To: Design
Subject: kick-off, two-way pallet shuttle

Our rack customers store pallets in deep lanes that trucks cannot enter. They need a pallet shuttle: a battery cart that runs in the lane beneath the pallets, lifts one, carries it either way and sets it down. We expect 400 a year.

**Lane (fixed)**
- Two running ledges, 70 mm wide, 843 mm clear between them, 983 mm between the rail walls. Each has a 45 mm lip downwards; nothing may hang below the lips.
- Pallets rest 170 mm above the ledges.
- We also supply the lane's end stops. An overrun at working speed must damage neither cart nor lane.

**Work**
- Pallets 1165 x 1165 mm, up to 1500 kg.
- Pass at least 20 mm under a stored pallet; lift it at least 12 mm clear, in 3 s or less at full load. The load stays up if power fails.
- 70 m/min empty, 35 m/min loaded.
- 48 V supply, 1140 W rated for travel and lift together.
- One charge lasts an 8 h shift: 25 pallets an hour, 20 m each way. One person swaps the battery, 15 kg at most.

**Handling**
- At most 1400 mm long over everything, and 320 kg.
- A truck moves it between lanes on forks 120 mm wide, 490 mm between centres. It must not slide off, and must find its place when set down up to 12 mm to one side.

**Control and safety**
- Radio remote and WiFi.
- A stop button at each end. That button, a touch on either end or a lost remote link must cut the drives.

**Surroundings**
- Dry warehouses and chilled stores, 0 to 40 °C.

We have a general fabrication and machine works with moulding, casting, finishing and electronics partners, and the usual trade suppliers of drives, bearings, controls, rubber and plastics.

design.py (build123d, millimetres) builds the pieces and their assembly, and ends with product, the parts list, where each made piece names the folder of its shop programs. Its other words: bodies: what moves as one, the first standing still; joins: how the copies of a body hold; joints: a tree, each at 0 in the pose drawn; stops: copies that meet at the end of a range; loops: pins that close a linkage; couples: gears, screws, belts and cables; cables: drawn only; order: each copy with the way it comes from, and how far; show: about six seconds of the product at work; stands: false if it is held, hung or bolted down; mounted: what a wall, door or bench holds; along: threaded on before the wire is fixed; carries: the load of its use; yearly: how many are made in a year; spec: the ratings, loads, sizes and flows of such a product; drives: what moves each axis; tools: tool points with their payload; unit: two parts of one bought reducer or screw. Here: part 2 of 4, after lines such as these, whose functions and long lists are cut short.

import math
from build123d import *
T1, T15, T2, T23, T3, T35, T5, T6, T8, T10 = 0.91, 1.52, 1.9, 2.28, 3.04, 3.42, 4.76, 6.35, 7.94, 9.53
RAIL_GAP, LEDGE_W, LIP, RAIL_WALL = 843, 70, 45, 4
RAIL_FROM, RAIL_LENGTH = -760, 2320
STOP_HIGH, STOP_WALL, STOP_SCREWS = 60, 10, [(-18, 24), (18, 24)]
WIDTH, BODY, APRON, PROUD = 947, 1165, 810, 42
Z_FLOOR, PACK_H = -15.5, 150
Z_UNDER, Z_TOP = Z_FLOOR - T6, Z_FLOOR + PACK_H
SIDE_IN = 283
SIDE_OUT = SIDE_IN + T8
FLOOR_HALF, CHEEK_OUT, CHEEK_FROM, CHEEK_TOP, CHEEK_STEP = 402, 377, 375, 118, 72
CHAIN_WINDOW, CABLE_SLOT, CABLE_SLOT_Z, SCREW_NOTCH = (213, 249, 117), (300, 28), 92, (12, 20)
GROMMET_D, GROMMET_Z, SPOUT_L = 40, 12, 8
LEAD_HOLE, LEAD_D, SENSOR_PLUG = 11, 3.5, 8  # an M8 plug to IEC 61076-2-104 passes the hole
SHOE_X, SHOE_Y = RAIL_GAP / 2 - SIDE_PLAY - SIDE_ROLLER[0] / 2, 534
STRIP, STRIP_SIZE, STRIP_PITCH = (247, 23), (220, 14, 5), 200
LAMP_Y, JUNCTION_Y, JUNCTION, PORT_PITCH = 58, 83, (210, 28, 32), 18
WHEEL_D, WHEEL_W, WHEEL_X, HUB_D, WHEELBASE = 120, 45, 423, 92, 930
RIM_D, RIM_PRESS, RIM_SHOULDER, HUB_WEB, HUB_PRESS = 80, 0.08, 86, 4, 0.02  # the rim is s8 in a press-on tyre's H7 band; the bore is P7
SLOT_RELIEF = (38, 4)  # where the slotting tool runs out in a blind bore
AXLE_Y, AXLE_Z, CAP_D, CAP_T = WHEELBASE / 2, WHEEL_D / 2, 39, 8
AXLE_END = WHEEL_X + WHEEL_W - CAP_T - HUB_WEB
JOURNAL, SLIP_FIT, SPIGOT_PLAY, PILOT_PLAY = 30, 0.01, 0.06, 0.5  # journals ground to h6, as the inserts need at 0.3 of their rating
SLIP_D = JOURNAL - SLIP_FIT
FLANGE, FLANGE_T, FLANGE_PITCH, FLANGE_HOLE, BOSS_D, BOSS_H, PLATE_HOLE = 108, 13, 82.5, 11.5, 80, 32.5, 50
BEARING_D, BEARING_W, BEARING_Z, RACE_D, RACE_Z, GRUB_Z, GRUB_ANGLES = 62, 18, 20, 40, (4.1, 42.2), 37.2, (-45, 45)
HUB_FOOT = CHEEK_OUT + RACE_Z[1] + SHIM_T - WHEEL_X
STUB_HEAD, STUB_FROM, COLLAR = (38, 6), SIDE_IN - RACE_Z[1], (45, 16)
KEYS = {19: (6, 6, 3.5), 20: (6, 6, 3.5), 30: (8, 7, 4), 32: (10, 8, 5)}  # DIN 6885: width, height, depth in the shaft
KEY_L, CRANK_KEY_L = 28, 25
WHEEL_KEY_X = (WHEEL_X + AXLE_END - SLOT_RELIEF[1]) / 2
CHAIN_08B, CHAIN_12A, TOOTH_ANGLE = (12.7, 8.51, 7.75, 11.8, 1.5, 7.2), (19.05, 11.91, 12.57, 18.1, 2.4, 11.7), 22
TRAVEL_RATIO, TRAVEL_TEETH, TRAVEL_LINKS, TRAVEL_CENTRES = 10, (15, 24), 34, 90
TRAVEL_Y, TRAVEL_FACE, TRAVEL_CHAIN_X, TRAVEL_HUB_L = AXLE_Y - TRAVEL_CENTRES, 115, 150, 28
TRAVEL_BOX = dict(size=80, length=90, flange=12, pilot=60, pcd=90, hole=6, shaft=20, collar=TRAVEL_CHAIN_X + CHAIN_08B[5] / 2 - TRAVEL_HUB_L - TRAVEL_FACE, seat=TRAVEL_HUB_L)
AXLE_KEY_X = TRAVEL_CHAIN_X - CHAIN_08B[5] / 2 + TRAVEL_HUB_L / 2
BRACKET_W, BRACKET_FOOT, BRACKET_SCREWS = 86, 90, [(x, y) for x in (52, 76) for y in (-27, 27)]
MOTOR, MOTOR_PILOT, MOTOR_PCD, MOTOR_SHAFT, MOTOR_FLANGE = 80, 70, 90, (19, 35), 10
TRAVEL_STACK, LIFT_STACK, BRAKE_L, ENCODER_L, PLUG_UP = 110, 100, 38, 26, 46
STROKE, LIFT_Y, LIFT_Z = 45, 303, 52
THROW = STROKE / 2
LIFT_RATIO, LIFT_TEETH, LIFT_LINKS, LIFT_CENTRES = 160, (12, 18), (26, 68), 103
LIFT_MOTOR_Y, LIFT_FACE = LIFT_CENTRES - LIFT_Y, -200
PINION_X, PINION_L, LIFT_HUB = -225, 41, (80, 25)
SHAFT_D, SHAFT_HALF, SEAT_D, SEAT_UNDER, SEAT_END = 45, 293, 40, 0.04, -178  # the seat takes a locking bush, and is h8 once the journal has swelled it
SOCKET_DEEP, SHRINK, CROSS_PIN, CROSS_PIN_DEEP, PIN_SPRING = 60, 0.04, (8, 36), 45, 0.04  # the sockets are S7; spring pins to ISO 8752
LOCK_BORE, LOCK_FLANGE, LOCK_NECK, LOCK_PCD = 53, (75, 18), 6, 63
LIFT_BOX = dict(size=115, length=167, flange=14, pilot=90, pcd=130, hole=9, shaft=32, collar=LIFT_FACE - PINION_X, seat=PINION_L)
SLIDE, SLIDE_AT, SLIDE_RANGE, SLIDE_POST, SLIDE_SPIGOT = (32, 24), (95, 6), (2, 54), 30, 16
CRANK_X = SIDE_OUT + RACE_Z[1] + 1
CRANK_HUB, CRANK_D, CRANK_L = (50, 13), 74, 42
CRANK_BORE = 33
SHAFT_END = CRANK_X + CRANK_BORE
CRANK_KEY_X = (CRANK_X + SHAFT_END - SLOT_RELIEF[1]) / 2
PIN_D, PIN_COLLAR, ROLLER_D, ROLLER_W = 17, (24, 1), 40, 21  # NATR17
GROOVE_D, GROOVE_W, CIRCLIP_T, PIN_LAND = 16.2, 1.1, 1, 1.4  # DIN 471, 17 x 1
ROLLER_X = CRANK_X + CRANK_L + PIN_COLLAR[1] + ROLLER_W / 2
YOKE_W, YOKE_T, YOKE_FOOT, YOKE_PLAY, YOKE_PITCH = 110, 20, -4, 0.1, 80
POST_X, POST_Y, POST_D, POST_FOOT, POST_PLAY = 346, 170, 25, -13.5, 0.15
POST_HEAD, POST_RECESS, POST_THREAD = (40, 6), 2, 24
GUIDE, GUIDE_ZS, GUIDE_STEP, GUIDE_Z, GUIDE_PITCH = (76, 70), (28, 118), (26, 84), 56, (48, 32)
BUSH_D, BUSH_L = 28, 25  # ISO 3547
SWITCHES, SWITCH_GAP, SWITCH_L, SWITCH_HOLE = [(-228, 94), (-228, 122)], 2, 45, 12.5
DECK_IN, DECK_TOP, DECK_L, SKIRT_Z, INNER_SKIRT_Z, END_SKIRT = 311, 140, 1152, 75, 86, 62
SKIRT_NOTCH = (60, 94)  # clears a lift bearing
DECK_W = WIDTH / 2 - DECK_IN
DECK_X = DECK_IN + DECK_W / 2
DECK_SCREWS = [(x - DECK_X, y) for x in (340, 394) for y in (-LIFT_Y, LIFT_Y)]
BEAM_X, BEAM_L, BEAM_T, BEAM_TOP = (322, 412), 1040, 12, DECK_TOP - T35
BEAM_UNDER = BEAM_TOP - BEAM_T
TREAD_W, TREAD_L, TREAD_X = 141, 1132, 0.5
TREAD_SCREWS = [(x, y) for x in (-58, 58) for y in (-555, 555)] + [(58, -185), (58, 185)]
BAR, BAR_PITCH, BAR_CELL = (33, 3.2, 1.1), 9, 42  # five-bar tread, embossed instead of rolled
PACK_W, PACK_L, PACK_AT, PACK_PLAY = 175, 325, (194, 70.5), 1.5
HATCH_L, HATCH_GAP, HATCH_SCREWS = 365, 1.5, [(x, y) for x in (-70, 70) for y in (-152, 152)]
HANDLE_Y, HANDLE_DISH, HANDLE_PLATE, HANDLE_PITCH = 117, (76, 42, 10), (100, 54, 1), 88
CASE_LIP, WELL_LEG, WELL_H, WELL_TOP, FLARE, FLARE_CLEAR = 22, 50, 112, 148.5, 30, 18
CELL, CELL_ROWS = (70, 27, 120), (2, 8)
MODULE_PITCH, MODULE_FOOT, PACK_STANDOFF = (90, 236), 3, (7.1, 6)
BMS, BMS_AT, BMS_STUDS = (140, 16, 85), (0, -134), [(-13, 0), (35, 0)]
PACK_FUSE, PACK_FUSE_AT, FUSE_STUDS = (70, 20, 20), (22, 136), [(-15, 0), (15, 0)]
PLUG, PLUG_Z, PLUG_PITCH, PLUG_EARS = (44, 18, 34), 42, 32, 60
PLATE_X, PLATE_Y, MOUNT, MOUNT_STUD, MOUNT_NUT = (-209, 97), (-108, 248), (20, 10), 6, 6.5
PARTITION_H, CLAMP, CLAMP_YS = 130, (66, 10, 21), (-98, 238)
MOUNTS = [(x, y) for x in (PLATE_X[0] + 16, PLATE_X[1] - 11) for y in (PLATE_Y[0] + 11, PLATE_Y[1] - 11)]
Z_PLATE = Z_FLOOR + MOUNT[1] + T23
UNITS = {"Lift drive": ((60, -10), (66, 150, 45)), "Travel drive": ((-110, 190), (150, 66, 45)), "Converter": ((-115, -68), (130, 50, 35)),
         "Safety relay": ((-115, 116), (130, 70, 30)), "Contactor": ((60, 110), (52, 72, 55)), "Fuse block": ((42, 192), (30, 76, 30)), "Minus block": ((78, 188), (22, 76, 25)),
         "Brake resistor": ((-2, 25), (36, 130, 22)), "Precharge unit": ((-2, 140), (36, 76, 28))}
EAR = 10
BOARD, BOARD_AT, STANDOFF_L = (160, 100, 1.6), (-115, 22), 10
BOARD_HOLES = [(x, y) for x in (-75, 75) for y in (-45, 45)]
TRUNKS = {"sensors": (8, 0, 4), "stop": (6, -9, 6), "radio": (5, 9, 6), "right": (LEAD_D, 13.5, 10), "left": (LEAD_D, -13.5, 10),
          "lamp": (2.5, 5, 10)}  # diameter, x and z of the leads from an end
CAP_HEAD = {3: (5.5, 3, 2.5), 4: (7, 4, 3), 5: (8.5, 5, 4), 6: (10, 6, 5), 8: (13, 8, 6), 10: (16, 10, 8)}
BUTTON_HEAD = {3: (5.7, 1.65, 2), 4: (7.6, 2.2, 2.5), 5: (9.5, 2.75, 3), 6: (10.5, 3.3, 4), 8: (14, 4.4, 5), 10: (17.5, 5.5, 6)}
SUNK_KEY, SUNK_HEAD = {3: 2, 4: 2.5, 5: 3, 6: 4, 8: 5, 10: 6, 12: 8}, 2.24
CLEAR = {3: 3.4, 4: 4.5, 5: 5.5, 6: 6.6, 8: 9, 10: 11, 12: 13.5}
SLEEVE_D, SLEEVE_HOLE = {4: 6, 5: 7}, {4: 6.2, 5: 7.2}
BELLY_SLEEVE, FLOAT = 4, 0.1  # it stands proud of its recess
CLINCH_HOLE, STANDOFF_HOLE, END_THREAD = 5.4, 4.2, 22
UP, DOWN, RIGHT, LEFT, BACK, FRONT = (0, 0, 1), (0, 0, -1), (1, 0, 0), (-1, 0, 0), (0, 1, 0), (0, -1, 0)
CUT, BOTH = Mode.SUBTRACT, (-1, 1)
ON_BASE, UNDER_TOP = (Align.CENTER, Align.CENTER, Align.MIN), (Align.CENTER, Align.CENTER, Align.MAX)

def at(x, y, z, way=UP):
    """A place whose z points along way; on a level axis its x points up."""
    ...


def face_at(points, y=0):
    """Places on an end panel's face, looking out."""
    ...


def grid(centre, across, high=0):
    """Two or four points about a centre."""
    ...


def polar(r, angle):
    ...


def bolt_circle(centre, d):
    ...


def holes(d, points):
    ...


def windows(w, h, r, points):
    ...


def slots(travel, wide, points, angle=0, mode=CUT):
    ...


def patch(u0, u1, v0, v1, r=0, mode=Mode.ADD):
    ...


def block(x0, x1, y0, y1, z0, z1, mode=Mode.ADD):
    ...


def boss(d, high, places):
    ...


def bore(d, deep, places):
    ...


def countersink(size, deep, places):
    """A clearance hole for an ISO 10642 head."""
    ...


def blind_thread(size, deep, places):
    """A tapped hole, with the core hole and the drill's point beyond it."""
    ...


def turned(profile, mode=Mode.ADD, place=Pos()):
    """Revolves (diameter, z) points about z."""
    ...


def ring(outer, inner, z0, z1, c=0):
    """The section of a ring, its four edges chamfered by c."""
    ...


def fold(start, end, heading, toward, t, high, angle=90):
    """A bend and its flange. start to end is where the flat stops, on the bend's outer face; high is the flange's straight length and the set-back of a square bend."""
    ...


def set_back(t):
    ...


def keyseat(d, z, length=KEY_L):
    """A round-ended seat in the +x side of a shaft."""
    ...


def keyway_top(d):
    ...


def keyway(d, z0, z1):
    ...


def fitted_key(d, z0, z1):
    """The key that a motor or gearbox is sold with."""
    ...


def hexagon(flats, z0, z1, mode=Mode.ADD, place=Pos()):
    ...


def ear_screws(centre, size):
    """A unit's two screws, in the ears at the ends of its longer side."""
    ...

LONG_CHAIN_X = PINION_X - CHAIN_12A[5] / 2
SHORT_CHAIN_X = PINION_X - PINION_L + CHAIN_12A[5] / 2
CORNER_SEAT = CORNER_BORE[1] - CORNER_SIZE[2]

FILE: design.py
def make_grommet(hole=GROMMET_D, wall=T5, lip=3):
    with BuildPart() as p:
        inner, outer, h = hole - 2 * lip, hole + 2 * lip, wall / 2
        turned([(inner, -h - lip / 2), (outer, -h - lip / 2), (outer, -h), (hole, -h), (hole, h), (outer, h), (outer, h + lip / 2), (inner, h + lip / 2)])
    return p.part


def make_lead_bush():
    d = LEAD_HOLE + 0.3
    with BuildPart() as p:
        turned([(LEAD_D, -SPOUT_L), (LEAD_HOLE - 1, -SPOUT_L), (d, 1 - SPOUT_L), (d, 0), (LEAD_HOLE + 3, 0), (LEAD_HOLE + 3, 1.5), (LEAD_D, 1.5)])
    return p.part


def make_edge_trim():
    """Lines the cross member's cable slot"""
    l, w = CABLE_SLOT
    with BuildPart() as p:
        with BuildSketch(Plane.XZ):
            SlotOverall(l + 6, w + 6)
            SlotOverall(l - 3, w - 3, mode=CUT)
        extrude(amount=T5 / 2 + 1.5, both=True)
        with BuildSketch(Plane.XZ):
            SlotOverall(l + 10, w + 10)
            SlotOverall(l, w, mode=CUT)
        extrude(amount=T5 / 2, both=True, mode=CUT)
    return p.part


# ---- Running gear

def make_bearing_housing():
    """The cast housing of a flange unit, with its spherical seat"""
    with BuildPart() as p:
        with BuildSketch():
            RectangleRounded(FLANGE, FLANGE, (FLANGE - FLANGE_PITCH) / 2)
            holes(FLANGE_HOLE, grid((0, 0), FLANGE_PITCH, FLANGE_PITCH))
        extrude(amount=FLANGE_T)
        turned([(0, FLANGE_T), (BOSS_D, FLANGE_T), (BOSS_D - 2, BOSS_H - 2), (BOSS_D - 6, BOSS_H), (0, BOSS_H)])
        bore(BEARING_D - 2, BOSS_H, [at(0, 0, BOSS_H)])
        with Locations((0, 0, BEARING_Z)):
            Sphere(BEARING_D / 2 + 0.05, mode=CUT)
    return p.part


def make_bearing_outer():
    """With its balls and seals."""
    with BuildPart() as p:
        turned(ring(BEARING_D + 1, RACE_D + 0.1, BEARING_Z - BEARING_W / 2, BEARING_Z + BEARING_W / 2))
        with Locations((0, 0, BEARING_Z)):
            Sphere(BEARING_D / 2, mode=Mode.INTERSECT)
    return p.part


GRUBS = [Rot(0, 0, angle) * at(RACE_D / 2, 0, GRUB_Z, RIGHT) for angle in GRUB_ANGLES]


def make_bearing_inner():
    """It slides onto its shaft, and two grub screws lock it."""
    with BuildPart() as p:
        turned(ring(RACE_D, JOURNAL, *RACE_Z, 0.7))
        bore(6, RACE_D / 4, GRUBS)
    return p.part


def shaft_end(x, s=1):
    """The section of a journal's end, with its lead-in."""
    return [(SLIP_D, s * (x - 0.5)), (SLIP_D - 1, s * x), (0, s * x)]


def make_shaft(end, screw, key_l, keys, tapped=BOTH, pins=()):
    """One diameter throughout, so that it slides through its bearings and hubs; its keyseats lie in line."""
    with BuildPart() as p:
        turned(shaft_end(end, -1)[::-1] + shaft_end(end))
        blind_thread(screw, END_THREAD, [at(0, 0, s * end, (0, 0, s)) for s in tapped])
        for z in keys:
            keyseat(JOURNAL, z, key_l)
        for z in pins:
            bore(CROSS_PIN[0], JOURNAL, [at(JOURNAL / 2, 0, z, RIGHT)])
    return p.part


DRIVE_AXLE = dict(end=AXLE_END, screw=10, key_l=KEY_L, keys=(-WHEEL_KEY_X, AXLE_KEY_X, WHEEL_KEY_X))


def make_drive_axle():
    return make_shaft(**DRIVE_AXLE)


def make_axle_collar():
    """Two shut in the sprocket and its key"""
    d, wide = COLLAR
    with BuildPart() as p:
        turned(ring(d, JOURNAL, 0, wide, 1))
        bore(8, d / 4, [at(d / 2, 0, wide / 2, RIGHT)])
    return p.part


def make_idler_stub():
    """z is the distance from the cart's middle"""
    head, thick = STUB_HEAD
    with BuildPart() as p:
        turned([(0, STUB_FROM - thick), (head - 2, STUB_FROM - thick), (head, STUB_FROM - thick + 1), (head, STUB_FROM), (SLIP_D, STUB_FROM)] + shaft_end(AXLE_END))
        keyseat(JOURNAL, WHEEL_KEY_X)
        blind_thread(10, END_THREAD, [at(0, 0, AXLE_END)])
    return p.part


HUB_BORE, HUB_SEAT = SLIP_D - HUB_PRESS, AXLE_END - WHEEL_X


def make_wheel_hub():
    """Its screw draws it onto the axle and clamps its web between the cap and the axle's end; the tyre is pressed up to its shoulder"""
    (relief, relief_l), rim, floor = SLOT_RELIEF, RIM_D + RIM_PRESS, WHEEL_W - CAP_T
    with BuildPart() as p:
        turned([(HUB_BORE + 1, HUB_FOOT), (RIM_SHOULDER - 1, HUB_FOOT), (RIM_SHOULDER, HUB_FOOT + 0.5), (RIM_SHOULDER, 0), (rim, 0), (rim, WHEEL_W - 1), (rim - 1, WHEEL_W), (CAP_D + 5, WHEEL_W),
                (CAP_D + 5, floor), (CLEAR[10], floor), (CLEAR[10], HUB_SEAT), (relief, HUB_SEAT), (relief, HUB_SEAT - relief_l), (HUB_BORE, HUB_SEAT - relief_l), (HUB_BORE, HUB_FOOT + 0.5)])
        keyway(JOURNAL, HUB_FOOT, HUB_SEAT - relief_l)
    return p.part


def make_tyre_band():
    """The steel band of a press-on tyre; at the least interference, 0.03, it holds 450 N m and 11 kN sideways"""
    with BuildPart() as p:
        turned([(RIM_D + 1, 0), (HUB_D, 0), (HUB_D, WHEEL_W), (RIM_D, WHEEL_W), (RIM_D, 0.5)])
    return p.part


def make_tyre():
    """Rated 600 kg; it carries 440, and 520 with the load 100 off centre."""
    with BuildPart() as p:
        turned([(HUB_D, 0), (WHEEL_D - 4, 0), (WHEEL_D, 2), (WHEEL_D, WHEEL_W - 2), (WHEEL_D - 4, WHEEL_W), (HUB_D, WHEEL_W)])
    return p.part


def make_wheel_cap():
    with BuildPart() as p:
        turned([(0, 0), (CAP_D, 0), (CAP_D, CAP_T - 1), (CAP_D - 2, CAP_T), (0, CAP_T)])
        countersink(10, CAP_T, [at(0, 0, CAP_T)])
    return p.part


def make_key(length=KEY_L):
    """Lies in the +x side of a shaft along z."""
    wide, high, deep = KEYS[JOURNAL]
    with BuildPart() as p:
        with BuildSketch(Plane((JOURNAL / 2 - deep, 0, 0), x_dir=UP, z_dir=RIGHT)):
            SlotOverall(length, wide)
        extrude(amount=high)
    return p.part


# ---- Chains, gearboxes and motors

def pitch_radius(chain, count):
    return chain[0] / 2 / math.sin(math.pi / count)


def tooth_row(chain, count, gap_at, z):
    """ISO 606 teeth: a seat for each roller, and flanks struck from its neighbours."""
    pitch, seat, step = chain[0], chain[1] / 2 + 0.15, 2 * math.pi / count
    radius = pitch_radius(chain, count)
    rollers = [polar(radius, math.radians(gap_at) + k * step) for k in range(count + 2)]
    with BuildSketch(Plane.XY.offset(z)) as row:
        with BuildLine():
            for a, b, c in zip(rollers, rollers[1:], rollers[2:]):
                chord, flank = (b - a).normalized(), pitch - seat
                tips = b - chord.rotate(Axis.Z, TOOTH_ANGLE) * flank, a + chord.rotate(Axis.Z, -TOOTH_ANGLE) * flank
                RadiusArc(a + chord * seat, tips[0], -flank)
                Line(*tips)
                RadiusArc(tips[1], b - chord * seat, -flank)
                ThreePointArc(b - chord * seat, b - b.normalized() * seat, b + (c - b).normalized() * seat)
        make_face()
    extrude(row.sketch, chain[5])


def make_sprocket(chain, count, shaft, hub, length, screw, gap_at=90, double=False):
    """Bored and keyed, with a set screw over the key."""
    with BuildPart() as p:
        boss(hub, length, [Pos()])
        for z in (0, length - chain[5]) if double else (0,):
            tooth_row(chain, count, gap_at, z)
        bore(shaft, length, [at(0, 0, length)])
        keyway(shaft, 0, length)
        bore(screw, hub / 2, [at(hub / 2, 0, length / 2 + 3 * (not double), RIGHT)])
    return p.part


AXLE_SPROCKET = dict(chain=CHAIN_08B, count=TRAVEL_TEETH[1], shaft=JOURNAL, hub=60, length=TRAVEL_HUB_L, screw=6)
TRAVEL_PINION = dict(chain=CHAIN_08B, count=TRAVEL_TEETH[0], shaft=TRAVEL_BOX["shaft"], hub=45, length=TRAVEL_HUB_L, screw=6, gap_at=-90)
LIFT_PINION = dict(chain=CHAIN_12A, count=LIFT_TEETH[0], shaft=LIFT_BOX["shaft"], hub=50, length=PINION_L, screw=6, double=True)


def make_lift_sprocket():
    """Plain bored for a locking bush."""
    with BuildPart() as p:
        boss(*LIFT_HUB, [Pos()])
        tooth_row(CHAIN_12A, LIFT_TEETH[1], 90, 0)
        bore(LOCK_BORE, LIFT_HUB[1], [at(0, 0, LIFT_HUB[1])])
    return p.part


def make_locking_bush():
    """Its screws draw a cone that grips shaft and sprocket at any angle, which times the cranks"""
    (flange, thick), neck = LOCK_FLANGE, LIFT_HUB[1]
    top = neck + LOCK_NECK + thick
    heads = [at(*polar(LOCK_PCD / 2, k * math.pi / 4)) * Pos(0, 0, top) for k in range(8)]
    with BuildPart() as p:
        turned([(SEAT_D, 0), (LOCK_BORE, 0), (LOCK_BORE, neck), (LOCK_PCD, neck), (LOCK_PCD, top - thick), (flange, top - thick), (flange, top), (SEAT_D, top)])
        head, high, key = CAP_HEAD[6]
        boss(head, high, heads)
        for place in heads:
            hexagon(key, 0.4 * high, high, CUT, place)
    return p.part


def chain_pins(chain, teeth, centres, links, slide=None):
    """Pin centres round a pinion at the origin and a wheel at y = centres; the strand at -x has one link lying on the slide, if there is one."""
    small, large = (pitch_radius(chain, n) for n in teeth)
    lean = math.asin((large - small) / centres)
    wrap = lambda r, n, angle: [polar(r, k * 2 * math.pi / n) for k in range(round(angle * n / 2 / math.pi) + 1)]
    between = lambda a, b, count: [a + (b - a) * (k / count) for k in range(1, count)]
    first = [Vector(v.Y, -v.X) for v in wrap(small, teeth[0], math.pi / 2 - lean)]
    last = [Vector(v.Y, centres + v.X) for v in wrap(large, teeth[1], math.pi / 2 + lean)][::-1]
    free = links // 2 + 2 - len(first) - len(last)
    tight = slack = between(first[-1], last[0], free)
    if slide:
        a, b = (Vector(-slide[0], slide[1] + s * chain[0] / 2) for s in BOTH)
        count = round((a - first[-1]).length / chain[0])
        slack = between(first[-1], a, count) + [a, b] + between(b, last[0], free - count - 1)
    return first + tight + last + [Vector(-v.X, v.Y) for v in (first + slack + last)[-2:0:-1]]


ON_SLIDE = (SLIDE_AT[1] + SLIDE[0] / 2 + CHAIN_12A[3] / 2 - LIFT_Z, SLIDE_AT[0] - LIFT_MOTOR_Y)


def make_chain(chain, teeth, centres, links, slide=None):
    _, roller, between, high, thick, _ = chain
    pins = chain_pins(chain, teeth, centres, links, slide)
    with BuildPart() as p:
        for odd in (0, 1):
            for z in (between / 2 + odd * (thick + 0.2), -between / 2 - thick - odd * (thick + 0.2)):
                with BuildSketch(Plane.XY.offset(z)):
                    for a, b in list(zip(pins, pins[1:] + pins[:1]))[odd::2]:
                        with Locations(Location((a + b) / 2, math.degrees(math.atan2(b.Y - a.Y, b.X - a.X)))):
                            SlotCenterToCenter((b - a).length, high - odd)
                extrude(amount=thick)
        with Locations(*pins):
            Cylinder(roller / 2, between)
            Cylinder(roller / 4, between + 4 * thick + 2)
    return p.part


ADAPTER_L, CARRIER_AT = 44, 18


def make_gearbox(size, length, flange, pilot, pcd, hole, shaft, collar, seat):
    """The output face, with its pilot and four holes, is at z = 0."""
    with BuildPart() as p:
        for side, z0, z1 in ((size, -flange, 0), (MOTOR, -length, 16 - length)):
            with BuildSketch(Plane.XY.offset(z0)):
                RectangleRounded(side, side, 6)
            extrude(amount=z1 - z0)
        turned([(0, 3), (pilot, 3), (pilot, -flange), (size - 3, -flange), (size - 3, ADAPTER_L - 6 - length), (MOTOR - 3, ADAPTER_L - 6 - length), (MOTOR - 3, 16 - length), (0, 16 - length)])
        turned([(0, 3), (shaft + 5.1, 3), (shaft + 5.1, -CARRIER_AT), (size - 20, -CARRIER_AT), (size - 20, ADAPTER_L - length), (36.1, ADAPTER_L - length), (36.1, 4 - length), (MOTOR_PILOT, 4 - length), (MOTOR_PILOT, -length), (0, -length)], CUT)
        bore(hole, flange, [at(x, y, 0) for x, y in bolt_circle((0, 0), pcd)])
        bore(5, 14, [at(x, y, -length, DOWN) for x, y in bolt_circle((0, 0), MOTOR_PCD)])
    return p.part


def make_planet_carrier(size, length, shaft, collar, seat, **_):
    room, low = size - 21, ADAPTER_L - length + 1
    with BuildPart() as p:
        turned([(0, -CARRIER_AT - 9), (room, -CARRIER_AT - 9), (room, -CARRIER_AT - 0.1), (shaft + 5, -CARRIER_AT - 0.1), (shaft + 5, collar), (shaft, collar), (shaft, collar + seat - 1), (shaft - 2, collar + seat), (0, collar + seat)])
        with Locations((0, 0, low)), PolarLocations(room / 4 + 3.1, 3):
            Cylinder(room / 4 - 3.1, -CARRIER_AT - 9 - low, align=ON_BASE)
        fitted_key(shaft, collar + 2, collar + seat - 2)
    return p.part


def make_sun_gear(size, length, **_):
    with BuildPart() as p:
        turned([(0, 5 - length), (36, 5 - length), (36, ADAPTER_L - length), (12, ADAPTER_L - length), (12, -CARRIER_AT - 10), (0, -CARRIER_AT - 10)])
        bore(MOTOR_SHAFT[0], MOTOR_SHAFT[1], [at(0, 0, -length, DOWN)])
        keyway(MOTOR_SHAFT[0], -length, MOTOR_SHAFT[1] - length)
    return p.part


def motor_plug(z):
    """A right-angle socket on top of the motor."""
    block(MOTOR / 2 - 12, PLUG_UP + 8, -12, 12, z - 9, z + 9)


def plug_places(stack):
    """Along the motor: power, brake and encoder."""
    return 20 - stack, -stack - BRAKE_L / 2, -stack - BRAKE_L - ENCODER_L / 2


def make_motor_case(stack):
    with BuildPart() as p:
        with BuildSketch():
            RectangleRounded(MOTOR, MOTOR, 6)
            holes(CLEAR[5], bolt_circle((0, 0), MOTOR_PCD))
        extrude(amount=-MOTOR_FLANGE)
        turned([(0, 3), (MOTOR_PILOT, 3), (MOTOR_PILOT, -1), (MOTOR - 2, -1), (MOTOR - 2, -stack), (0, -stack)])
        motor_plug(plug_places(stack)[0])
        bore(70, stack - 26, [at(0, 0, -14)])
        bore(MOTOR_SHAFT[0] + 0.1, stack + 3, [at(0, 0, 3)])
    return p.part


def make_stator(stack):
    with BuildPart() as p:
        turned(ring(70, 43, 16 - stack, -18))
    return p.part


def make_rotor(stack):
    """With its magnets, brake disc and code disc."""
    d, out = MOTOR_SHAFT
    with BuildPart() as p:
        boss(d, out + stack + BRAKE_L + 14, [at(0, 0, out, DOWN)])
        boss(42, stack - 40, [at(0, 0, -21, DOWN)])
        boss(58, 5, [at(0, 0, -stack - 4, DOWN)])
        boss(40, 2, [at(0, 0, -stack - BRAKE_L - 8, DOWN)])
        fitted_key(d, 8, out - 2)
    return p.part


def make_brake():
    with BuildPart() as p:
        turned([(60, 0), (MOTOR - 2, 0), (MOTOR - 2, -BRAKE_L), (20, -BRAKE_L), (20, -9.3), (60, -9.3)])
        block(MOTOR / 2 - 6, PLUG_UP + 8, -12, 12, -BRAKE_L / 2 - 9, -BRAKE_L / 2 + 9)
    return p.part


def make_encoder():
    with BuildPart() as p:
        turned([(50, 0), (64, 0), (64, 2 - ENCODER_L), (60, -ENCODER_L), (0, -ENCODER_L), (0, 8 - ENCODER_L), (50, 8 - ENCODER_L)])
        motor_plug(-ENCODER_L / 2)
    return p.part


def make_motor_bracket():
    """Its slots tension the travel chain"""
    axis, flat_low = AXLE_Z - Z_FLOOR - T10, set_back(T6)
    with BuildPart() as p:
        with BuildSketch(Plane.YZ) as face:
            patch(-BRACKET_W / 2, BRACKET_W / 2, flat_low, axis + BRACKET_W / 2)
            fillet(face.vertices().group_by(Axis.Y)[-1], 6)
            holes(TRAVEL_BOX["pilot"] + PILOT_PLAY, [(0, axis)])
            holes(CLEAR[6], bolt_circle((0, axis), TRAVEL_BOX["pcd"]))
        extrude(amount=T6)
        fold((0, -BRACKET_W / 2, flat_low), (0, BRACKET_W / 2, flat_low), DOWN, RIGHT, T6, BRACKET_FOOT)
        with BuildSketch():
            slots(6, CLEAR[8], BRACKET_SCREWS, 90, Mode.ADD)
        extrude(amount=T6, mode=CUT)
    return p.part


SLIDE_SHOULDER, SLIDE_THREAD = SIDE_IN + LONG_CHAIN_X - SLIDE[1] / 2, 16
SLIDE_END = SLIDE_SHOULDER + SLIDE[1] + 2 * FLOAT


def make_chain_slide():
    """Pushes up the long chain's slack strand; the slot takes up 1% of wear in both chains"""
    with BuildPart() as p:
        turned(ring(SLIDE[0], SLIDE_SPIGOT, 0, SLIDE[1]))
    return p.part


def make_slide_post():
    spigot = SLIDE_SPIGOT - FLOAT
    with BuildPart() as p:
        turned([(0, 0), (SLIDE_POST - 1, 0), (SLIDE_POST, 0.5), (SLIDE_POST, SLIDE_SHOULDER), (spigot, SLIDE_SHOULDER), (spigot, SLIDE_END - 0.5), (spigot - 1, SLIDE_END), (0, SLIDE_END)])
        blind_thread(8, SLIDE_THREAD, [at(0, 0, 0, DOWN), at(0, 0, SLIDE_END)])
    return p.part


# ---- Lift

CROSS_PIN_X, SOCKET_FLOOR = SHAFT_HALF - CROSS_PIN_DEEP, SHAFT_HALF - SOCKET_DEEP
JOURNAL_X = (SOCKET_FLOOR + SHAFT_END) / 2
LIFT_JOURNAL = dict(end=SHAFT_END - JOURNAL_X, screw=8, key_l=CRANK_KEY_L, keys=(CRANK_KEY_X - JOURNAL_X,), tapped=(1,), pins=(CROSS_PIN_X - JOURNAL_X,))


def make_lift_shaft():
    """The overhung rollers put 291 N m on the whole span; at this thickness it bows 0.4 and tilts the crank pins 0.21 degrees.
    It is too long for the lathe in one piece, so its journals are shrunk in and pinned"""
    seat, socket = SEAT_D - SEAT_UNDER, SLIP_D - SHRINK
    mouth = lambda s: [(0, s * SOCKET_FLOOR), (socket, s * SOCKET_FLOOR), (socket, s * (SHAFT_HALF - 0.5)), (socket + 1, s * SHAFT_HALF)]
    with BuildPart() as p:
        turned(mouth(-1) + [(seat - 2, -SHAFT_HALF), (seat, 1 - SHAFT_HALF), (seat, SEAT_END), (SHAFT_D, SEAT_END + (SHAFT_D - seat) / 2), (SHAFT_D, SHAFT_HALF - 1), (SHAFT_D - 2, SHAFT_HALF)] + mouth(1)[::-1])
        bore(CROSS_PIN[0], SHAFT_D, [at(SHAFT_D / 2, 0, s * CROSS_PIN_X, RIGHT) for s in BOTH])
    return p.part


def make_lift_journal():
    """It bottoms in the shaft's socket, its pin puts its keyseat in line with the other's, and the crank is screwed down on its end"""
    return make_shaft(**LIFT_JOURNAL)


def make_spring_pin():
    """It is 8.5 across when free, and is drawn sprung into its hole"""
    d, length = CROSS_PIN
    with BuildPart() as p:
        turned(ring(d + PIN_SPRING, d - 3, 0, length))
        block(0, d, -0.5, 0.5, 0, length, CUT)
    return p.part


GROOVE_Z = CRANK_L + PIN_COLLAR[1] + ROLLER_W
PIN_END = GROOVE_Z + GROOVE_W + PIN_LAND


def make_crank():
    """The pin stands opposite the keyway, and brings its roller under the middle of the tread; the bore ends in a relief for the slotting tool"""
    (hub, hub_l), (relief, relief_l) = CRANK_HUB, SLOT_RELIEF
    with BuildPart() as p:
        turned([(JOURNAL + 1, 0), (hub - 2, 0), (hub, 1), (hub, hub_l), (CRANK_D - 2, hub_l), (CRANK_D, hub_l + 1), (CRANK_D, CRANK_L), (CLEAR[8], CRANK_L),
                (CLEAR[8], CRANK_BORE), (relief, CRANK_BORE), (relief, CRANK_BORE - relief_l), (JOURNAL, CRANK_BORE - relief_l), (JOURNAL, 0.5)])
        keyway(JOURNAL, 0, CRANK_BORE - relief_l)
        countersink(8, CRANK_L - CRANK_BORE, [at(0, 0, CRANK_L)])
        collar_top, axis = CRANK_L + PIN_COLLAR[1], Pos(-THROW, 0, 0)
        turned([(0, CRANK_L), (PIN_COLLAR[0], CRANK_L), (PIN_COLLAR[0], collar_top), (PIN_D, collar_top), (PIN_D, PIN_END - 0.5), (PIN_D - 1, PIN_END), (0, PIN_END)], place=axis)
        turned(ring(PIN_D + 1, GROOVE_D, GROOVE_Z, GROOVE_Z + GROOVE_W), CUT, axis)
    return p.part


def make_circlip():
    with BuildPart() as p:
        with BuildSketch():
            with Locations((-0.5, 0)):
                Circle(GROOVE_D / 2 + 2)
            lugs = grid((GROOVE_D / 2 + 1.4, 0), 0, 5.6)
            with Locations(*lugs):
                Circle(2)
            Circle(GROOVE_D / 2, mode=CUT)
            patch(0, GROOVE_D, -1, 1, mode=CUT)
            holes(1.7, lugs)
        extrude(amount=CIRCLIP_T)
    return p.part


def make_roller_outer():
    with BuildPart() as p:
        w = ROLLER_W / 2 - 0.5
        turned([(23.1, 1.6 - w), (31, 1.6 - w), (31, -w), (ROLLER_D - 2, -w), (ROLLER_D, 1 - w), (ROLLER_D, w - 1), (ROLLER_D - 2, w), (31, w), (31, w - 1.6), (23.1, w - 1.6)])
    return p.part


def make_roller_inner():
    with BuildPart() as p:
        w = ROLLER_W / 2
        turned([(PIN_D, -w), (30, -w), (30, 2 - w), (23, 2 - w), (23, w - 2), (30, w - 2), (30, w), (PIN_D, w)])
    return p.part


YOKE_THREAD, YOKE_SLOT = 18, (STROKE + ROLLER_D + 3, ROLLER_D + YOKE_PLAY)
YOKE_SLOT_Z = LIFT_Z - THROW - YOKE_PLAY / 2


def make_yoke():
    """The roller lifts on the slot's roof, and its floor keeps the deck captive"""
    with BuildPart() as p:
        with BuildSketch(Plane.YZ):
            patch(-YOKE_W / 2, YOKE_W / 2, YOKE_FOOT, BEAM_UNDER)
            with Locations((0, YOKE_SLOT_Z)):
                SlotOverall(*YOKE_SLOT, mode=CUT)
        extrude(amount=YOKE_T / 2, both=True)
        blind_thread(8, YOKE_THREAD, [at(x, y, BEAM_UNDER) for x, y in grid((0, 0), 0, YOKE_PITCH)])
    return p.part


POST_L = BEAM_UNDER + POST_RECESS - POST_FOOT


def make_guide_post():
    """Its head is spigoted in the beam"""
    d, head, high = POST_D - POST_PLAY, POST_HEAD[0] - SPIGOT_PLAY, POST_HEAD[1]
    with BuildPart() as p:
        turned([(0, -POST_L), (d - 3, -POST_L), (d, 1.5 - POST_L), (d, -high), (head, -high), (head, -0.5), (head - 1, 0), (0, 0)])
        blind_thread(12, POST_THREAD, [Pos()])
    return p.part


GUIDE_BORE, GUIDE_SCREWS = (14, 14), grid((0, GUIDE_Z), *GUIDE_PITCH)


def make_guide_block():
    """Stepped under the deck's inner skirt. It floats on its screws, which are tightened with the post in it"""
    (deep, wide), (low, high), axis = GUIDE, GUIDE_ZS, Pos(POST_X - SIDE_OUT, 0, 0)
    screws = [at(deep, y, z, RIGHT) for y, z in GUIDE_SCREWS]
    with BuildPart() as p:
        block(0, deep, -wide / 2, wide / 2, low, high)
        block(0, GUIDE_STEP[0], -wide / 2, wide / 2, GUIDE_STEP[1], high, CUT)
        turned([(0, low), (BUSH_D + 1, low), (BUSH_D, low + 0.5), (BUSH_D, high - 0.5), (BUSH_D + 1, high), (0, high)], CUT, axis)
        bore(CLEAR[8], deep, screws)
        bore(*GUIDE_BORE, screws)
    return p.part


def make_guide_bush():
    """Steel, lined with PTFE: it runs dry"""
    with BuildPart() as p:
        turned(ring(BUSH_D + 0.04, POST_D, 0, BUSH_L, 0.4))
    return p.part


BEAM_SUNK = {8: [p for s in BOTH for p in grid((ROLLER_X, s * LIFT_Y), 0, YOKE_PITCH)], 12: grid((POST_X, 0), 0, 2 * POST_Y)}


def make_deck_beam():
    """Joins a deck's two yokes and two posts"""
    with BuildPart() as p:
        with BuildSketch():
            patch(*BEAM_X, -BEAM_L / 2, BEAM_L / 2)
            holes(6, [(x + DECK_X, y) for x, y in DECK_SCREWS])
        extrude(amount=-BEAM_T)
        for size, points in BEAM_SUNK.items():
            countersink(size, BEAM_T, [at(x, y, 0) for x, y in points])
        bore(POST_HEAD[0], POST_RECESS, [at(x, y, -BEAM_T, DOWN) for x, y in BEAM_SUNK[12]])
    return p.part


def make_deck():
    """A folded pan with lapped corners, open side down; z = 0 is its top."""
    x, y = DECK_W / 2 - set_back(T35), DECK_L / 2 - set_back(T35)
    with BuildPart() as p:
        with BuildSketch():
            Rectangle(2 * x, 2 * y)
            holes(CLEAR[6], DECK_SCREWS)
            holes(3, [(u + TREAD_X, v) for u, v in TREAD_SCREWS])
        extrude(amount=-T35)
        lap, between = -set_back(T35) - 1, DECK_W / 2 - T35 - 0.5
        for s, skirt in zip(BOTH, (DECK_TOP - INNER_SKIRT_Z, DECK_TOP - SKIRT_Z)):
            fold((s * x, -y, 0), (s * x, y, 0), (s, 0, 0), DOWN, T35, skirt)
            block(s * (DECK_W / 2 - T35), s * DECK_W / 2, -DECK_L / 2, DECK_L / 2, lap, -skirt)
            fold((-x, s * y, 0), (x, s * y, 0), (0, s, 0), DOWN, T35, END_SKIRT)
            block(-between, between, s * (DECK_L / 2 - T35), s * DECK_L / 2, lap, -END_SKIRT)
        with BuildSketch(Plane.YZ.offset(-DECK_W / 2)):
            with Locations(*grid((0, INNER_SKIRT_Z - DECK_TOP), 2 * LIFT_Y)):
                RectangleRounded(SKIRT_NOTCH[0], 2 * (SKIRT_NOTCH[1] - INNER_SKIRT_Z), 5)
        extrude(amount=T35, mode=CUT)
    return p.part


TREAD_HOLES = {CLEAR[3]: TREAD_SCREWS, 14: [(x - TREAD_X, y) for x, y in DECK_SCREWS]}


def tread_bars():
    """(x, y, angle) of each bar: fields of five, turned by turns, that keep clear of edges and holes."""
    bars, foot = [], BAR[1] / 2 + BAR[2]
    reach, step = BAR[0] / 2 - BAR[1] / 2, BAR_CELL / math.sqrt(2)
    for row in range(-20, 21):
        for column in range(-2 - row % 2, 4, 2):
            angle = 45 if row % 2 else -45
            along = polar(1, math.radians(angle))
            for k in range(-2, 3):
                c = Vector(column * step, row * step) + Vector(-along.Y, along.X) * k * BAR_PITCH
                inside = abs(c.X) + reach * along.X + foot < TREAD_W / 2 - T23 and abs(c.Y) + reach * along.X + foot < TREAD_L / 2 - T23
                gap = lambda q: (q - c - along * max(-reach, min(reach, (q - c).dot(along)))).length
                if inside and all(gap(Vector(q)) > max(d, SUNK_HEAD * 3) / 2 + foot + 1.6 * T23 for d, points in TREAD_HOLES.items() for q in points):
                    bars.append((c.X, c.Y, angle))
    return bars


def make_tread_plate():
    """The bars are half as high as the sheet is thick, and stretch it by 10% from one to the next. One is embossed, and its faces are patterned over both sides of the sheet."""
    with BuildPart() as bar:
        with BuildSketch() as foot:
            SlotOverall(BAR[0] + 2 * BAR[2], BAR[1] + 2 * BAR[2])
        extrude(amount=BAR[2], taper=45)
    with BuildPart() as blank:
        with BuildSketch():
            Rectangle(TREAD_W, TREAD_L)
            for d, points in TREAD_HOLES.items():
                holes(d, points)
        extrude(amount=T23)
        countersink(3, T23, [at(x, y, T23) for x, y in TREAD_SCREWS])
    under, *edges, top = blank.faces().sort_by(Axis.Z)
    skin = list(edges)
    for side, z in ((under, 0), (top, T23)):
        places = [Location((x, y, z), angle) for x, y, angle in tread_bars()]
        skin.append(Face(side.outer_wire(), [*side.inner_wires(), *(foot.wire().moved(place) for place in places)]))
        skin += [face.moved(place) for face in bar.faces().sort_by(Axis.Z)[1:] for place in places]
    with BuildPart() as p:
        add(Solid(Shell(skin)), clean=False)
    return p.part


def make_lift_switch():
    with BuildPart() as p:
        boss(12, SWITCH_L, [at(0, 0, 0, DOWN)])
    return p.part


# ---- Battery

PLUG_SCREWS, PLUG_LEADS = grid((0, PLUG_Z + PLUG[2] / 2 + 6), PLUG_PITCH), grid((0, PLUG_Z + 9), 14)
MODULE_SCREWS, EAR_SCREWS = grid((0, 0), *MODULE_PITCH), ear_screws(PACK_FUSE_AT, PACK_FUSE) + ear_screws(BMS_AT, BMS)

def make_battery_case():
    """175 x 325 x 150; the hatch is its lid"""
    x, y, top = PACK_W / 2 - set_back(T15), PACK_L / 2 - set_back(T15), PACK_H - set_back(T15)
    with BuildPart() as p:
        with BuildSketch():
            Rectangle(2 * x, 2 * y)
            holes(PACK_STANDOFF[0], MODULE_SCREWS + EAR_SCREWS)
        extrude(amount=T15)
        for s in BOTH:
            fold((s * x, -y, 0), (s * x, y, 0), (s, 0, 0), UP, T15, PACK_H)
            fold((-x, s * y, 0), (x, s * y, 0), (0, s, 0), UP, T15, top)
            fold((-x, s * PACK_L / 2, top), (x, s * PACK_L / 2, top), UP, (0, -s, 0), T15, CASE_LIP)
        bore(CLINCH_HOLE, T15, [at(u, v, PACK_H) for u, v in HATCH_SCREWS] + [at(u, PACK_L / 2, z, BACK) for u, z in PLUG_SCREWS])
        bore(9, T15, [at(u, PACK_L / 2, z, BACK) for u, z in PLUG_LEADS])
    return p.part


HANDLE_RIVETS = [p for s in BOTH for p in grid((0, s * HANDLE_Y), HANDLE_PITCH)]


def make_hatch():
    with BuildPart() as p:
        with BuildSketch():
            RectangleRounded(PACK_W, HATCH_L, 2)
            windows(HANDLE_DISH[0] + 0.5, HANDLE_DISH[1] + 0.5, 5, grid((0, 0), 0, 2 * HANDLE_Y))
            holes(CLEAR[4], HATCH_SCREWS)
            holes(3.1, HANDLE_RIVETS)
        extrude(amount=T2)
    return p.part


def make_handle_dish():
    w, l, deep = HANDLE_DISH
    with BuildPart() as p:
        with BuildSketch():
            RectangleRounded(*HANDLE_PLATE[:2], 4)
            holes(3.1, grid((0, 0), HANDLE_PITCH))
        extrude(amount=HANDLE_PLATE[2])
        with BuildSketch():
            RectangleRounded(w, l, 5)
        extrude(amount=-deep)
        with BuildSketch(Plane.XY.offset(1 - deep)):
            RectangleRounded(w - 2, l - 2, 4)
        extrude(amount=deep + 1, mode=CUT)
    return p.part


def make_handle_grip():
    """Folded down in its dish."""
    w, l, deep = HANDLE_DISH
    with BuildPart() as p:
        with BuildSketch(Plane.XY.offset(1 - deep)):
            patch(3 - w / 2, w / 2 - 3, -l, l / 2 - 3, 11)
            patch(10 - w / 2, w / 2 - 10, -l, l / 2 - 12, 5, CUT)
            patch(-w, w, -l, 3 - l / 2, mode=CUT)
        extrude(amount=deep - 1)
        fillet(p.faces().sort_by(Axis.Z)[-1].edges(), 2)
    return p.part


def cell_poles():
    """In the order in which they are joined, down one row and up the other."""
    w, t, _ = CELL
    cells = [(-w / 2, (k - 3.5) * t) for k in range(CELL_ROWS[1])]
    cells += [(-x, y) for x, y in cells[::-1]]
    return [(x + s * (-1) ** k * math.copysign(22, -x), y) for k, (x, y) in enumerate(cells) for s in (1, -1)]


def make_cell_module():
    """Sixteen prismatic cells in series, with welded links, strapped between two end plates with feet"""
    w, t, h = CELL
    poles = cell_poles()
    with BuildPart() as p:
        with BuildSketch():
            with GridLocations(w, t, *CELL_ROWS):
                RectangleRounded(w - 0.6, t - 0.6, 2.5)
            Rectangle(CELL_ROWS[0] * w - 6, CELL_ROWS[1] * t - 6)
        extrude(amount=h)
        half, foot = CELL_ROWS[1] * t / 2 - 0.3, PACK_STANDOFF[1] - T15
        for s in BOTH:
            block(-w, w, s * half, s * (half + MODULE_FOOT), foot, h - 20)
            block(-w, w, s * half, s * (MODULE_PITCH[1] / 2 + 7), foot, foot + MODULE_FOOT)
        bore(CLEAR[4], MODULE_FOOT, [at(x, y, foot + MODULE_FOOT) for x, y in MODULE_SCREWS])
        boss(10, 3, [at(x, y, h) for x, y in poles])
        with BuildSketch(Plane.XY.offset(h + 3)):
            for a, b in zip(poles[1::2], poles[2::2]):
                patch(min(a[0], b[0]) - 7, max(a[0], b[0]) + 7, min(a[1], b[1]) - 7, max(a[1], b[1]) + 7)
        extrude(amount=1.5)
    return p.part


def make_battery_plug():
    w, t, h = PLUG
    with BuildPart() as p:
        block(-w / 2, w / 2, 0, t, PLUG_Z, PLUG_Z + h)
        boss(8.8, 3, face_at(PLUG_LEADS))
        bore(CLEAR[4], t, [at(x, t, z, BACK) for x, z in PLUG_SCREWS])
        bore(6, 14, [at(x, t / 2, PLUG_Z, DOWN) for x, _ in PLUG_LEADS])
    return p.part


def make_battery_socket():
    """Its pins float, and their points find the plug within the pack's play"""
    w, t, _ = PLUG
    with BuildPart() as p:
        block(-w / 2, w / 2, -t / 2 + 1, t / 2, 0, PLUG_Z - 0.5)
        block(-PLUG_EARS / 2 - 5, PLUG_EARS / 2 + 5, -t / 2 + 1, t / 2, 0, 4)
        for x, _ in PLUG_LEADS:
            turned([(0, 0), (5.9, 0), (5.9, 10), (2, 13), (0, 13)], place=Pos(x, 0, PLUG_Z - 0.5))
        bore(CLEAR[4], 4, [at(x, y, 4) for x, y in grid((0, 0), PLUG_EARS)])
    return p.part


# ---- Electrics

UNIT_SCREWS = [p for unit in UNITS.values() for p in ear_screws(*unit)] + [p for y in CLAMP_YS for p in ear_screws((0, y), CLAMP)]
STANDOFFS = [(BOARD_AT[0] + x, BOARD_AT[1] + y) for x, y in BOARD_HOLES]


def make_electrical_plate():
    """Its left edge is folded up as a wall against the long chain."""
    flat_left = PLATE_X[0] + set_back(T23)
    with BuildPart() as p:
        with BuildSketch() as base:
            patch(flat_left, PLATE_X[1], *PLATE_Y)
            fillet(base.vertices().group_by(Axis.X)[-1], 6)
            holes(CLEAR[5], MOUNTS)
            holes(CLINCH_HOLE, UNIT_SCREWS)
            holes(STANDOFF_HOLE, STANDOFFS)
        extrude(amount=-T23)
        fold((flat_left, PLATE_Y[0], -T23), (flat_left, PLATE_Y[1], -T23), LEFT, UP, T23, PARTITION_H)
    return p.part


def make_cable_clamp():
    """Split; it grips the leads from one end before they rise to their plugs."""
    w, l, h = CLAMP
    with BuildPart() as p:
        with BuildSketch(Plane.XZ):
            patch(-w / 2, w / 2, 0, 4)
            patch(EAR - w / 2, w / 2 - EAR, 0, h)
            for d, x, z in TRUNKS.values():
                holes(d, [(x, z - Z_PLATE)])
        extrude(amount=l / 2, both=True)
        bore(CLEAR[4], 4, [at(x, y, 4) for x, y in ear_screws((0, 0), CLAMP)])
    return p.part


def make_rubber_mount():
    d, high = MOUNT
    with BuildPart() as p:
        turned([(0, -MOUNT_STUD), (5, -MOUNT_STUD), (5, 0), (d, 0), (d, high), (5, high), (5, high - MOUNT_NUT), (0, high - MOUNT_NUT)])
    return p.part


def make_unit(size, terminals=(), fins=0):
    """A cased unit on a base with two ears; its terminals stand on top."""
    w, l, h = size
    body = (w - 2 * EAR, l) if w > l else (w, l - 2 * EAR)
    with BuildPart() as p:
        with BuildSketch():
            RectangleRounded(w, l, 3)
            holes(CLEAR[4], ear_screws((0, 0), size))
        extrude(amount=4)
        with BuildSketch():
            RectangleRounded(*body, 2)
        extrude(amount=h - 5)
        boss(10, 5, [at(x, y, h - 5) for x, y in terminals])
        if fins:
            with Locations(*[(x, y, 7) for k in range(fins) for s in BOTH for u in [(k - (fins - 1) / 2) * 10] for x, y in [(u, s * l / 2) if w > l else (s * w / 2, u)]]):
                Box(*((5, 12) if w > l else (12, 5)), h, align=ON_BASE, mode=CUT)
    return p.part


TERMINALS = {"Lift drive": {"plus": (-12, 52), "minus": (12, 52), "motor": (-14, -20), "encoder": (16, -30), "bus": (-14, 6), "safe": (-14, 28), "logic": (0, -50),
                            "brake": (4, -12), "brake supply": (14, 10), "ready": (2, 22)},
             "Travel drive": {"plus": (52, -12), "minus": (52, 12), "motor": (34, -8), "encoder": (-24, 0), "bus": (-50, -12), "safe": (-8, -14), "logic": (-54, 12), "chopper": (14, -14),
                              "brake": (6, 10), "brake supply": (-36, -16), "ready": (-22, -18)},
             "Converter": {"plus": (44, -10), "minus": (44, 10), "second minus": (32, 10), "board": (-44, -10), "relay": (-28, 10), "travel": (-46, 12), "lift": (20, -12)},
             "Safety relay": {"front": (46, -14), "rear": (32, 14), "coil": (46, 4), "mirror": (46, 17), "precharge": (18, 17), "board": (-22, 10), "supply": (-44, 0),
                              "travel": (-6, 15), "lift": (28, -14), "travel brake": (-34, 24), "lift brake": (10, -24), "travel ready": (-19, 25), "lift ready": (36, -26)},
             "Contactor": {"in": (-14, 16), "travel": (-14, -12), "lift": (14, -16), "coil": (2, 4), "mirror": (16, 16), "precharge": (-18, 2)},
             "Precharge unit": {"in": (8, 18), "out": (8, -18), "coil": (-8, 0)}, "Brake resistor": {"leads": (0, 44)},
             "Fuse block": {"in": (0, 20), "out": (-6, -2), "button": (7, -18), "precharge": (-7, -18)},
             "Minus block": {"in": (0, 21), "travel": (0, 7), "converter": (0, -7), "lift": (0, -21)}}
PORTS = [((k - 4.5) * PORT_PITCH, 0) for k in range(10)]
RADIO_PORTS = [(-30, 0), (0, 0), (30, 0)]


def make_control_board():
    with BuildPart() as p:
        with BuildSketch():
            Rectangle(*BOARD[:2])
            holes(3.2, BOARD_HOLES)
        extrude(amount=BOARD[2])
    return p.part


# ---- Standard fasteners

def shank(d, length):
    return [(0, -length), (0.8 * d, -length), (d, 0.1 * d - length)]


def make_cap_screw(d, length):
    head, high, key = CAP_HEAD[d]
    with BuildPart() as p:
        turned(shank(d, length) + [(d, 0), (head, 0), (head, 0.9 * high), (head - 0.2 * high, high), (0, high)])
        hexagon(key, 0.4 * high, high, CUT)
    return p.part


def make_button_screw(d, length):
    head, high, key = BUTTON_HEAD[d]
    with BuildPart() as p:
        with BuildSketch(Plane.XZ):
            with BuildLine():
                Polyline((0.7 * key, high), (0, high), *[(a / 2, z) for a, z in shank(d, length)], (d / 2, 0), (head / 2, 0), (head / 2, 0.15 * high))
                RadiusArc((head / 2, 0.15 * high), (0.7 * key, high), -0.6 * head)
            make_face()
        revolve(axis=Axis.Z)
        hexagon(key, 0.3 * high, high, CUT)
    return p.part


def make_sunk_screw(d, length):
    with BuildPart() as p:
        turned(shank(d, length) + [(d, (1 - SUNK_HEAD) * d / 2), (SUNK_HEAD * d, 0), (0, 0)])
        hexagon(SUNK_KEY[d], -0.4 * d, 0, CUT)
    return p.part


def make_set_screw(d, length):
    with BuildPart() as p:
        turned(shank(d, length) + [(d, 0), (0, 0)])
        hexagon(d / 2, -d / 2, 0, CUT)
    return p.part


def make_ring(outer, inner, high):
    """A washer, shim, sleeve or standoff."""
    with BuildPart() as p:
        turned(ring(outer, inner, 0, high))
    return p.part


def make_thin_nut(d, flats, high):
    with BuildPart() as p:
        hexagon(flats, 0, high)
        bore(d, high, [at(0, 0, high)])
    return p.part


def make_lock_nut(d, flats, body, collar, high):
    with BuildPart() as p:
        hexagon(flats, 0, body)
        boss(collar, high, [Pos()])
        bore(d, high, [at(0, 0, high)])
    return p.part


def make_clinch_nut():
    with BuildPart() as p:
        turned([(4, -0.9), (CLINCH_HOLE, -0.9), (CLINCH_HOLE, 0), (7.9, 0), (7.9, 2), (4, 2)])
    return p.part


def make_rivet(grip):
    with BuildPart() as p:
        with BuildSketch(Plane.XZ):
            with BuildLine():
                for z, s in ((0, 1), (-grip, -1)):
                    RadiusArc((2.63, z), (0, z + s * 1.8), -s * 2.8)
                Polyline((2.63, 0), (1.5, 0), (1.5, -grip), (2.63, -grip))
                Line((0, 1.8), (0, -grip - 1.8))
            make_face()
        revolve(axis=Axis.Z)
    return p.part


SCREWS = {
    "Housing screw": ("ISO7380", 10, 25), "Bearing screw": ("ISO4026", 6, 5), "Wheel screw": ("ISO10642", 10, 30), "Crank screw": ("ISO10642", 8, 25), "Collar screw": ("ISO4026", 8, 8),
    "Sprocket screw": ("ISO4026", 6, 6), "Motor screw": ("ISO4762", 5, 20), "Travel gearbox screw": ("ISO4762", 6, 16), "Lift gearbox screw": ("ISO4762", 8, 30),
    "Bracket screw": ("ISO4762", 8, 16), "Slide screw": ("ISO7380", 8, 12), "Tensioner screw": ("ISO4762", 8, 20), "Guide screw": ("ISO4762", 8, 70), "Yoke screw": ("ISO10642", 8, 25),
    "Post screw": ("ISO10642", 12, 30), "Deck screw": ("ISO7380", 6, 12), "Tread screw": ("ISO10642", 3, 6), "Cover screw": ("ISO7380", 4, 6),
    "Side screw": ("ISO7380", 5, 10), "Belly screw": ("ISO7380", 5, 10), "Magnet screw": ("ISO10642", 5, 12), "Fork screw": ("ISO7380", 4, 6), "Shoe screw": ("ISO7380", 8, 12), "Guide pin": ("ISO7380", 8, 25),
    "Carrier screw": ("ISO10642", 4, 8), "Strip screw": ("ISO7380", 4, 10), "Corner screw": ("ISO4762", 4, 30), "Holder screw": ("ISO4762", 4, 40),
    "Entry pin": ("ISO7380", 6, 35), "Guard screw": ("ISO7380", 4, 8), "Socket screw": ("ISO7380", 3, 8), "Distance screw": ("ISO7380", 4, 12),
    "Pallet screw": ("ISO10642", 3, 12), "Reader screw": ("ISO4762", 4, 35), "Box screw": ("ISO4762", 4, 10), "Unit screw": ("ISO4762", 4, 10),
    "Mount screw": ("ISO7380", 5, 8), "Board screw": ("ISO7380", 3, 6), "Hatch screw": ("ISO7380", 4, 6), "Plug screw": ("ISO7380", 4, 25),
    "Module screw": ("ISO4762", 4, 8), "Stop screw": ("ISO4762", 10, 30)}
# Screws that have a lock nut, or come out for service; all others have a locking patch
UNPATCHED = ("Stop screw", "Cover screw", "Side screw", "Hatch screw", "Board screw")


SLEEVES = {"Belly sleeve": (5, BELLY_SLEEVE), "Strip sleeve": (4, STRIP_SIZE[2]), "Corner sleeve": (4, -CORNER_SEAT)}


def make_sleeve(name):
    d, length = SLEEVES[name]
    return make_ring(SLEEVE_D[d], d + 0.3, length)


def make_screw(name):
    standard, d, length = SCREWS[name]
    return {"ISO4762": make_cap_screw, "ISO7380": make_button_screw, "ISO10642": make_sunk_screw, "ISO4026": make_set_screw}[standard](d, length)


# ---- Where each copy stands on the cart

def each(frames, places):
    return [frame * place for frame in frames for place in places]


def flat(points, z, way=UP):
    return [at(x, y, z, way) for x, y in points]


def along(frames, z):
    return each(frames, [Pos(0, 0, z)])


def set_screw_place(shaft, length, double=False, **_):
    return at(keyway_top(shaft) - 0.3 + SCREWS["Sprocket screw"][2], 0, length / 2 + 3 * (not double), RIGHT)


HALF_TURN = Rot(0, 0, 180)
SIDES = [Pos(), HALF_TURN]  # right, left
ENDS = each(SIDES, [Pos(0, -BODY / 2, 0)])  # front, rear
CORNERS = [(sx, sy) for sy in BOTH for sx in (1, -1)]  # front right, front left, rear right, rear left
RAILS = [Pos(0, RAIL_FROM + RAIL_LENGTH / 2, 0) * side * Pos((RAIL_GAP + LEDGE_W) / 2, 0, 0) for side in SIDES]
END_STOPS = each(RAILS, [turn * Pos(0, RAIL_LENGTH / 2 - STOP_HIGH, 0) for turn in SIDES])
HOUSINGS = ([at(sx * SIDE_IN, sy * AXLE_Y, AXLE_Z, (-sx, 0, 0)) for sx, sy in CORNERS] + [at(sx * CHEEK_OUT, sy * AXLE_Y, AXLE_Z, (sx, 0, 0)) for sx, sy in CORNERS]
            + [at(sx * SIDE_OUT, sy * LIFT_Y, LIFT_Z, (sx, 0, 0)) for sx, sy in CORNERS])
HUBS = [at(sx * WHEEL_X, sy * AXLE_Y, AXLE_Z, (sx, 0, 0)) for sx, sy in CORNERS]
AXLE = at(0, AXLE_Y, AXLE_Z, RIGHT)
LIFT_SHAFTS = [at(0, s * LIFT_Y, LIFT_Z, RIGHT) for s in BOTH]
CRANKS = [at(sx * CRANK_X, sy * LIFT_Y, LIFT_Z, (sx, 0, 0)) for sx, sy in CORNERS]
PINS = each(CRANKS, [Pos(-THROW, 0, 0)])
TRAVEL_AT, LIFT_AT = at(TRAVEL_FACE, TRAVEL_Y, AXLE_Z, RIGHT), at(LIFT_FACE, LIFT_MOTOR_Y, LIFT_Z, LEFT)
MOTORS = [TRAVEL_AT * Pos(0, 0, -TRAVEL_BOX["length"]), LIFT_AT * Pos(0, 0, -LIFT_BOX["length"])]
BRAKES = [MOTORS[0] * Pos(0, 0, -TRAVEL_STACK), MOTORS[1] * Pos(0, 0, -LIFT_STACK)]
BRACKET = Pos(TRAVEL_FACE, TRAVEL_Y, Z_FLOOR + T10)
SPROCKETS = [(AXLE * Pos(0, 0, TRAVEL_CHAIN_X - CHAIN_08B[5] / 2), AXLE_SPROCKET), (at(TRAVEL_CHAIN_X + CHAIN_08B[5] / 2, TRAVEL_Y, AXLE_Z, LEFT), TRAVEL_PINION),
             (LIFT_AT * Pos(0, 0, LIFT_BOX["collar"]), LIFT_PINION)]
COLLARS = [SPROCKETS[0][0] * Pos(0, 0, z) for z in (-COLLAR[1], TRAVEL_HUB_L)]
LIFT_WHEELS = [shaft * Pos(0, 0, x - CHAIN_12A[5] / 2) for shaft, x in zip(LIFT_SHAFTS, (SHORT_CHAIN_X, LONG_CHAIN_X))]
TENSIONER, UNDER_HEAD = [at(-SIDE_IN, *SLIDE_AT, RIGHT)], [at(0, 0, -T8, DOWN), at(0, 0, SLIDE_END)]
GUIDES = each(SIDES, flat(grid((SIDE_OUT, 0), 0, 2 * POST_Y), 0))
DECKS = each(SIDES, [Pos(DECK_X, 0, DECK_TOP)])
TREADS = each(DECKS, [Pos(TREAD_X, 0, 0)])
SHOES = each(SIDES, flat(grid((SHOE_X, 0), 0, 2 * SHOE_Y), Z_UNDER))
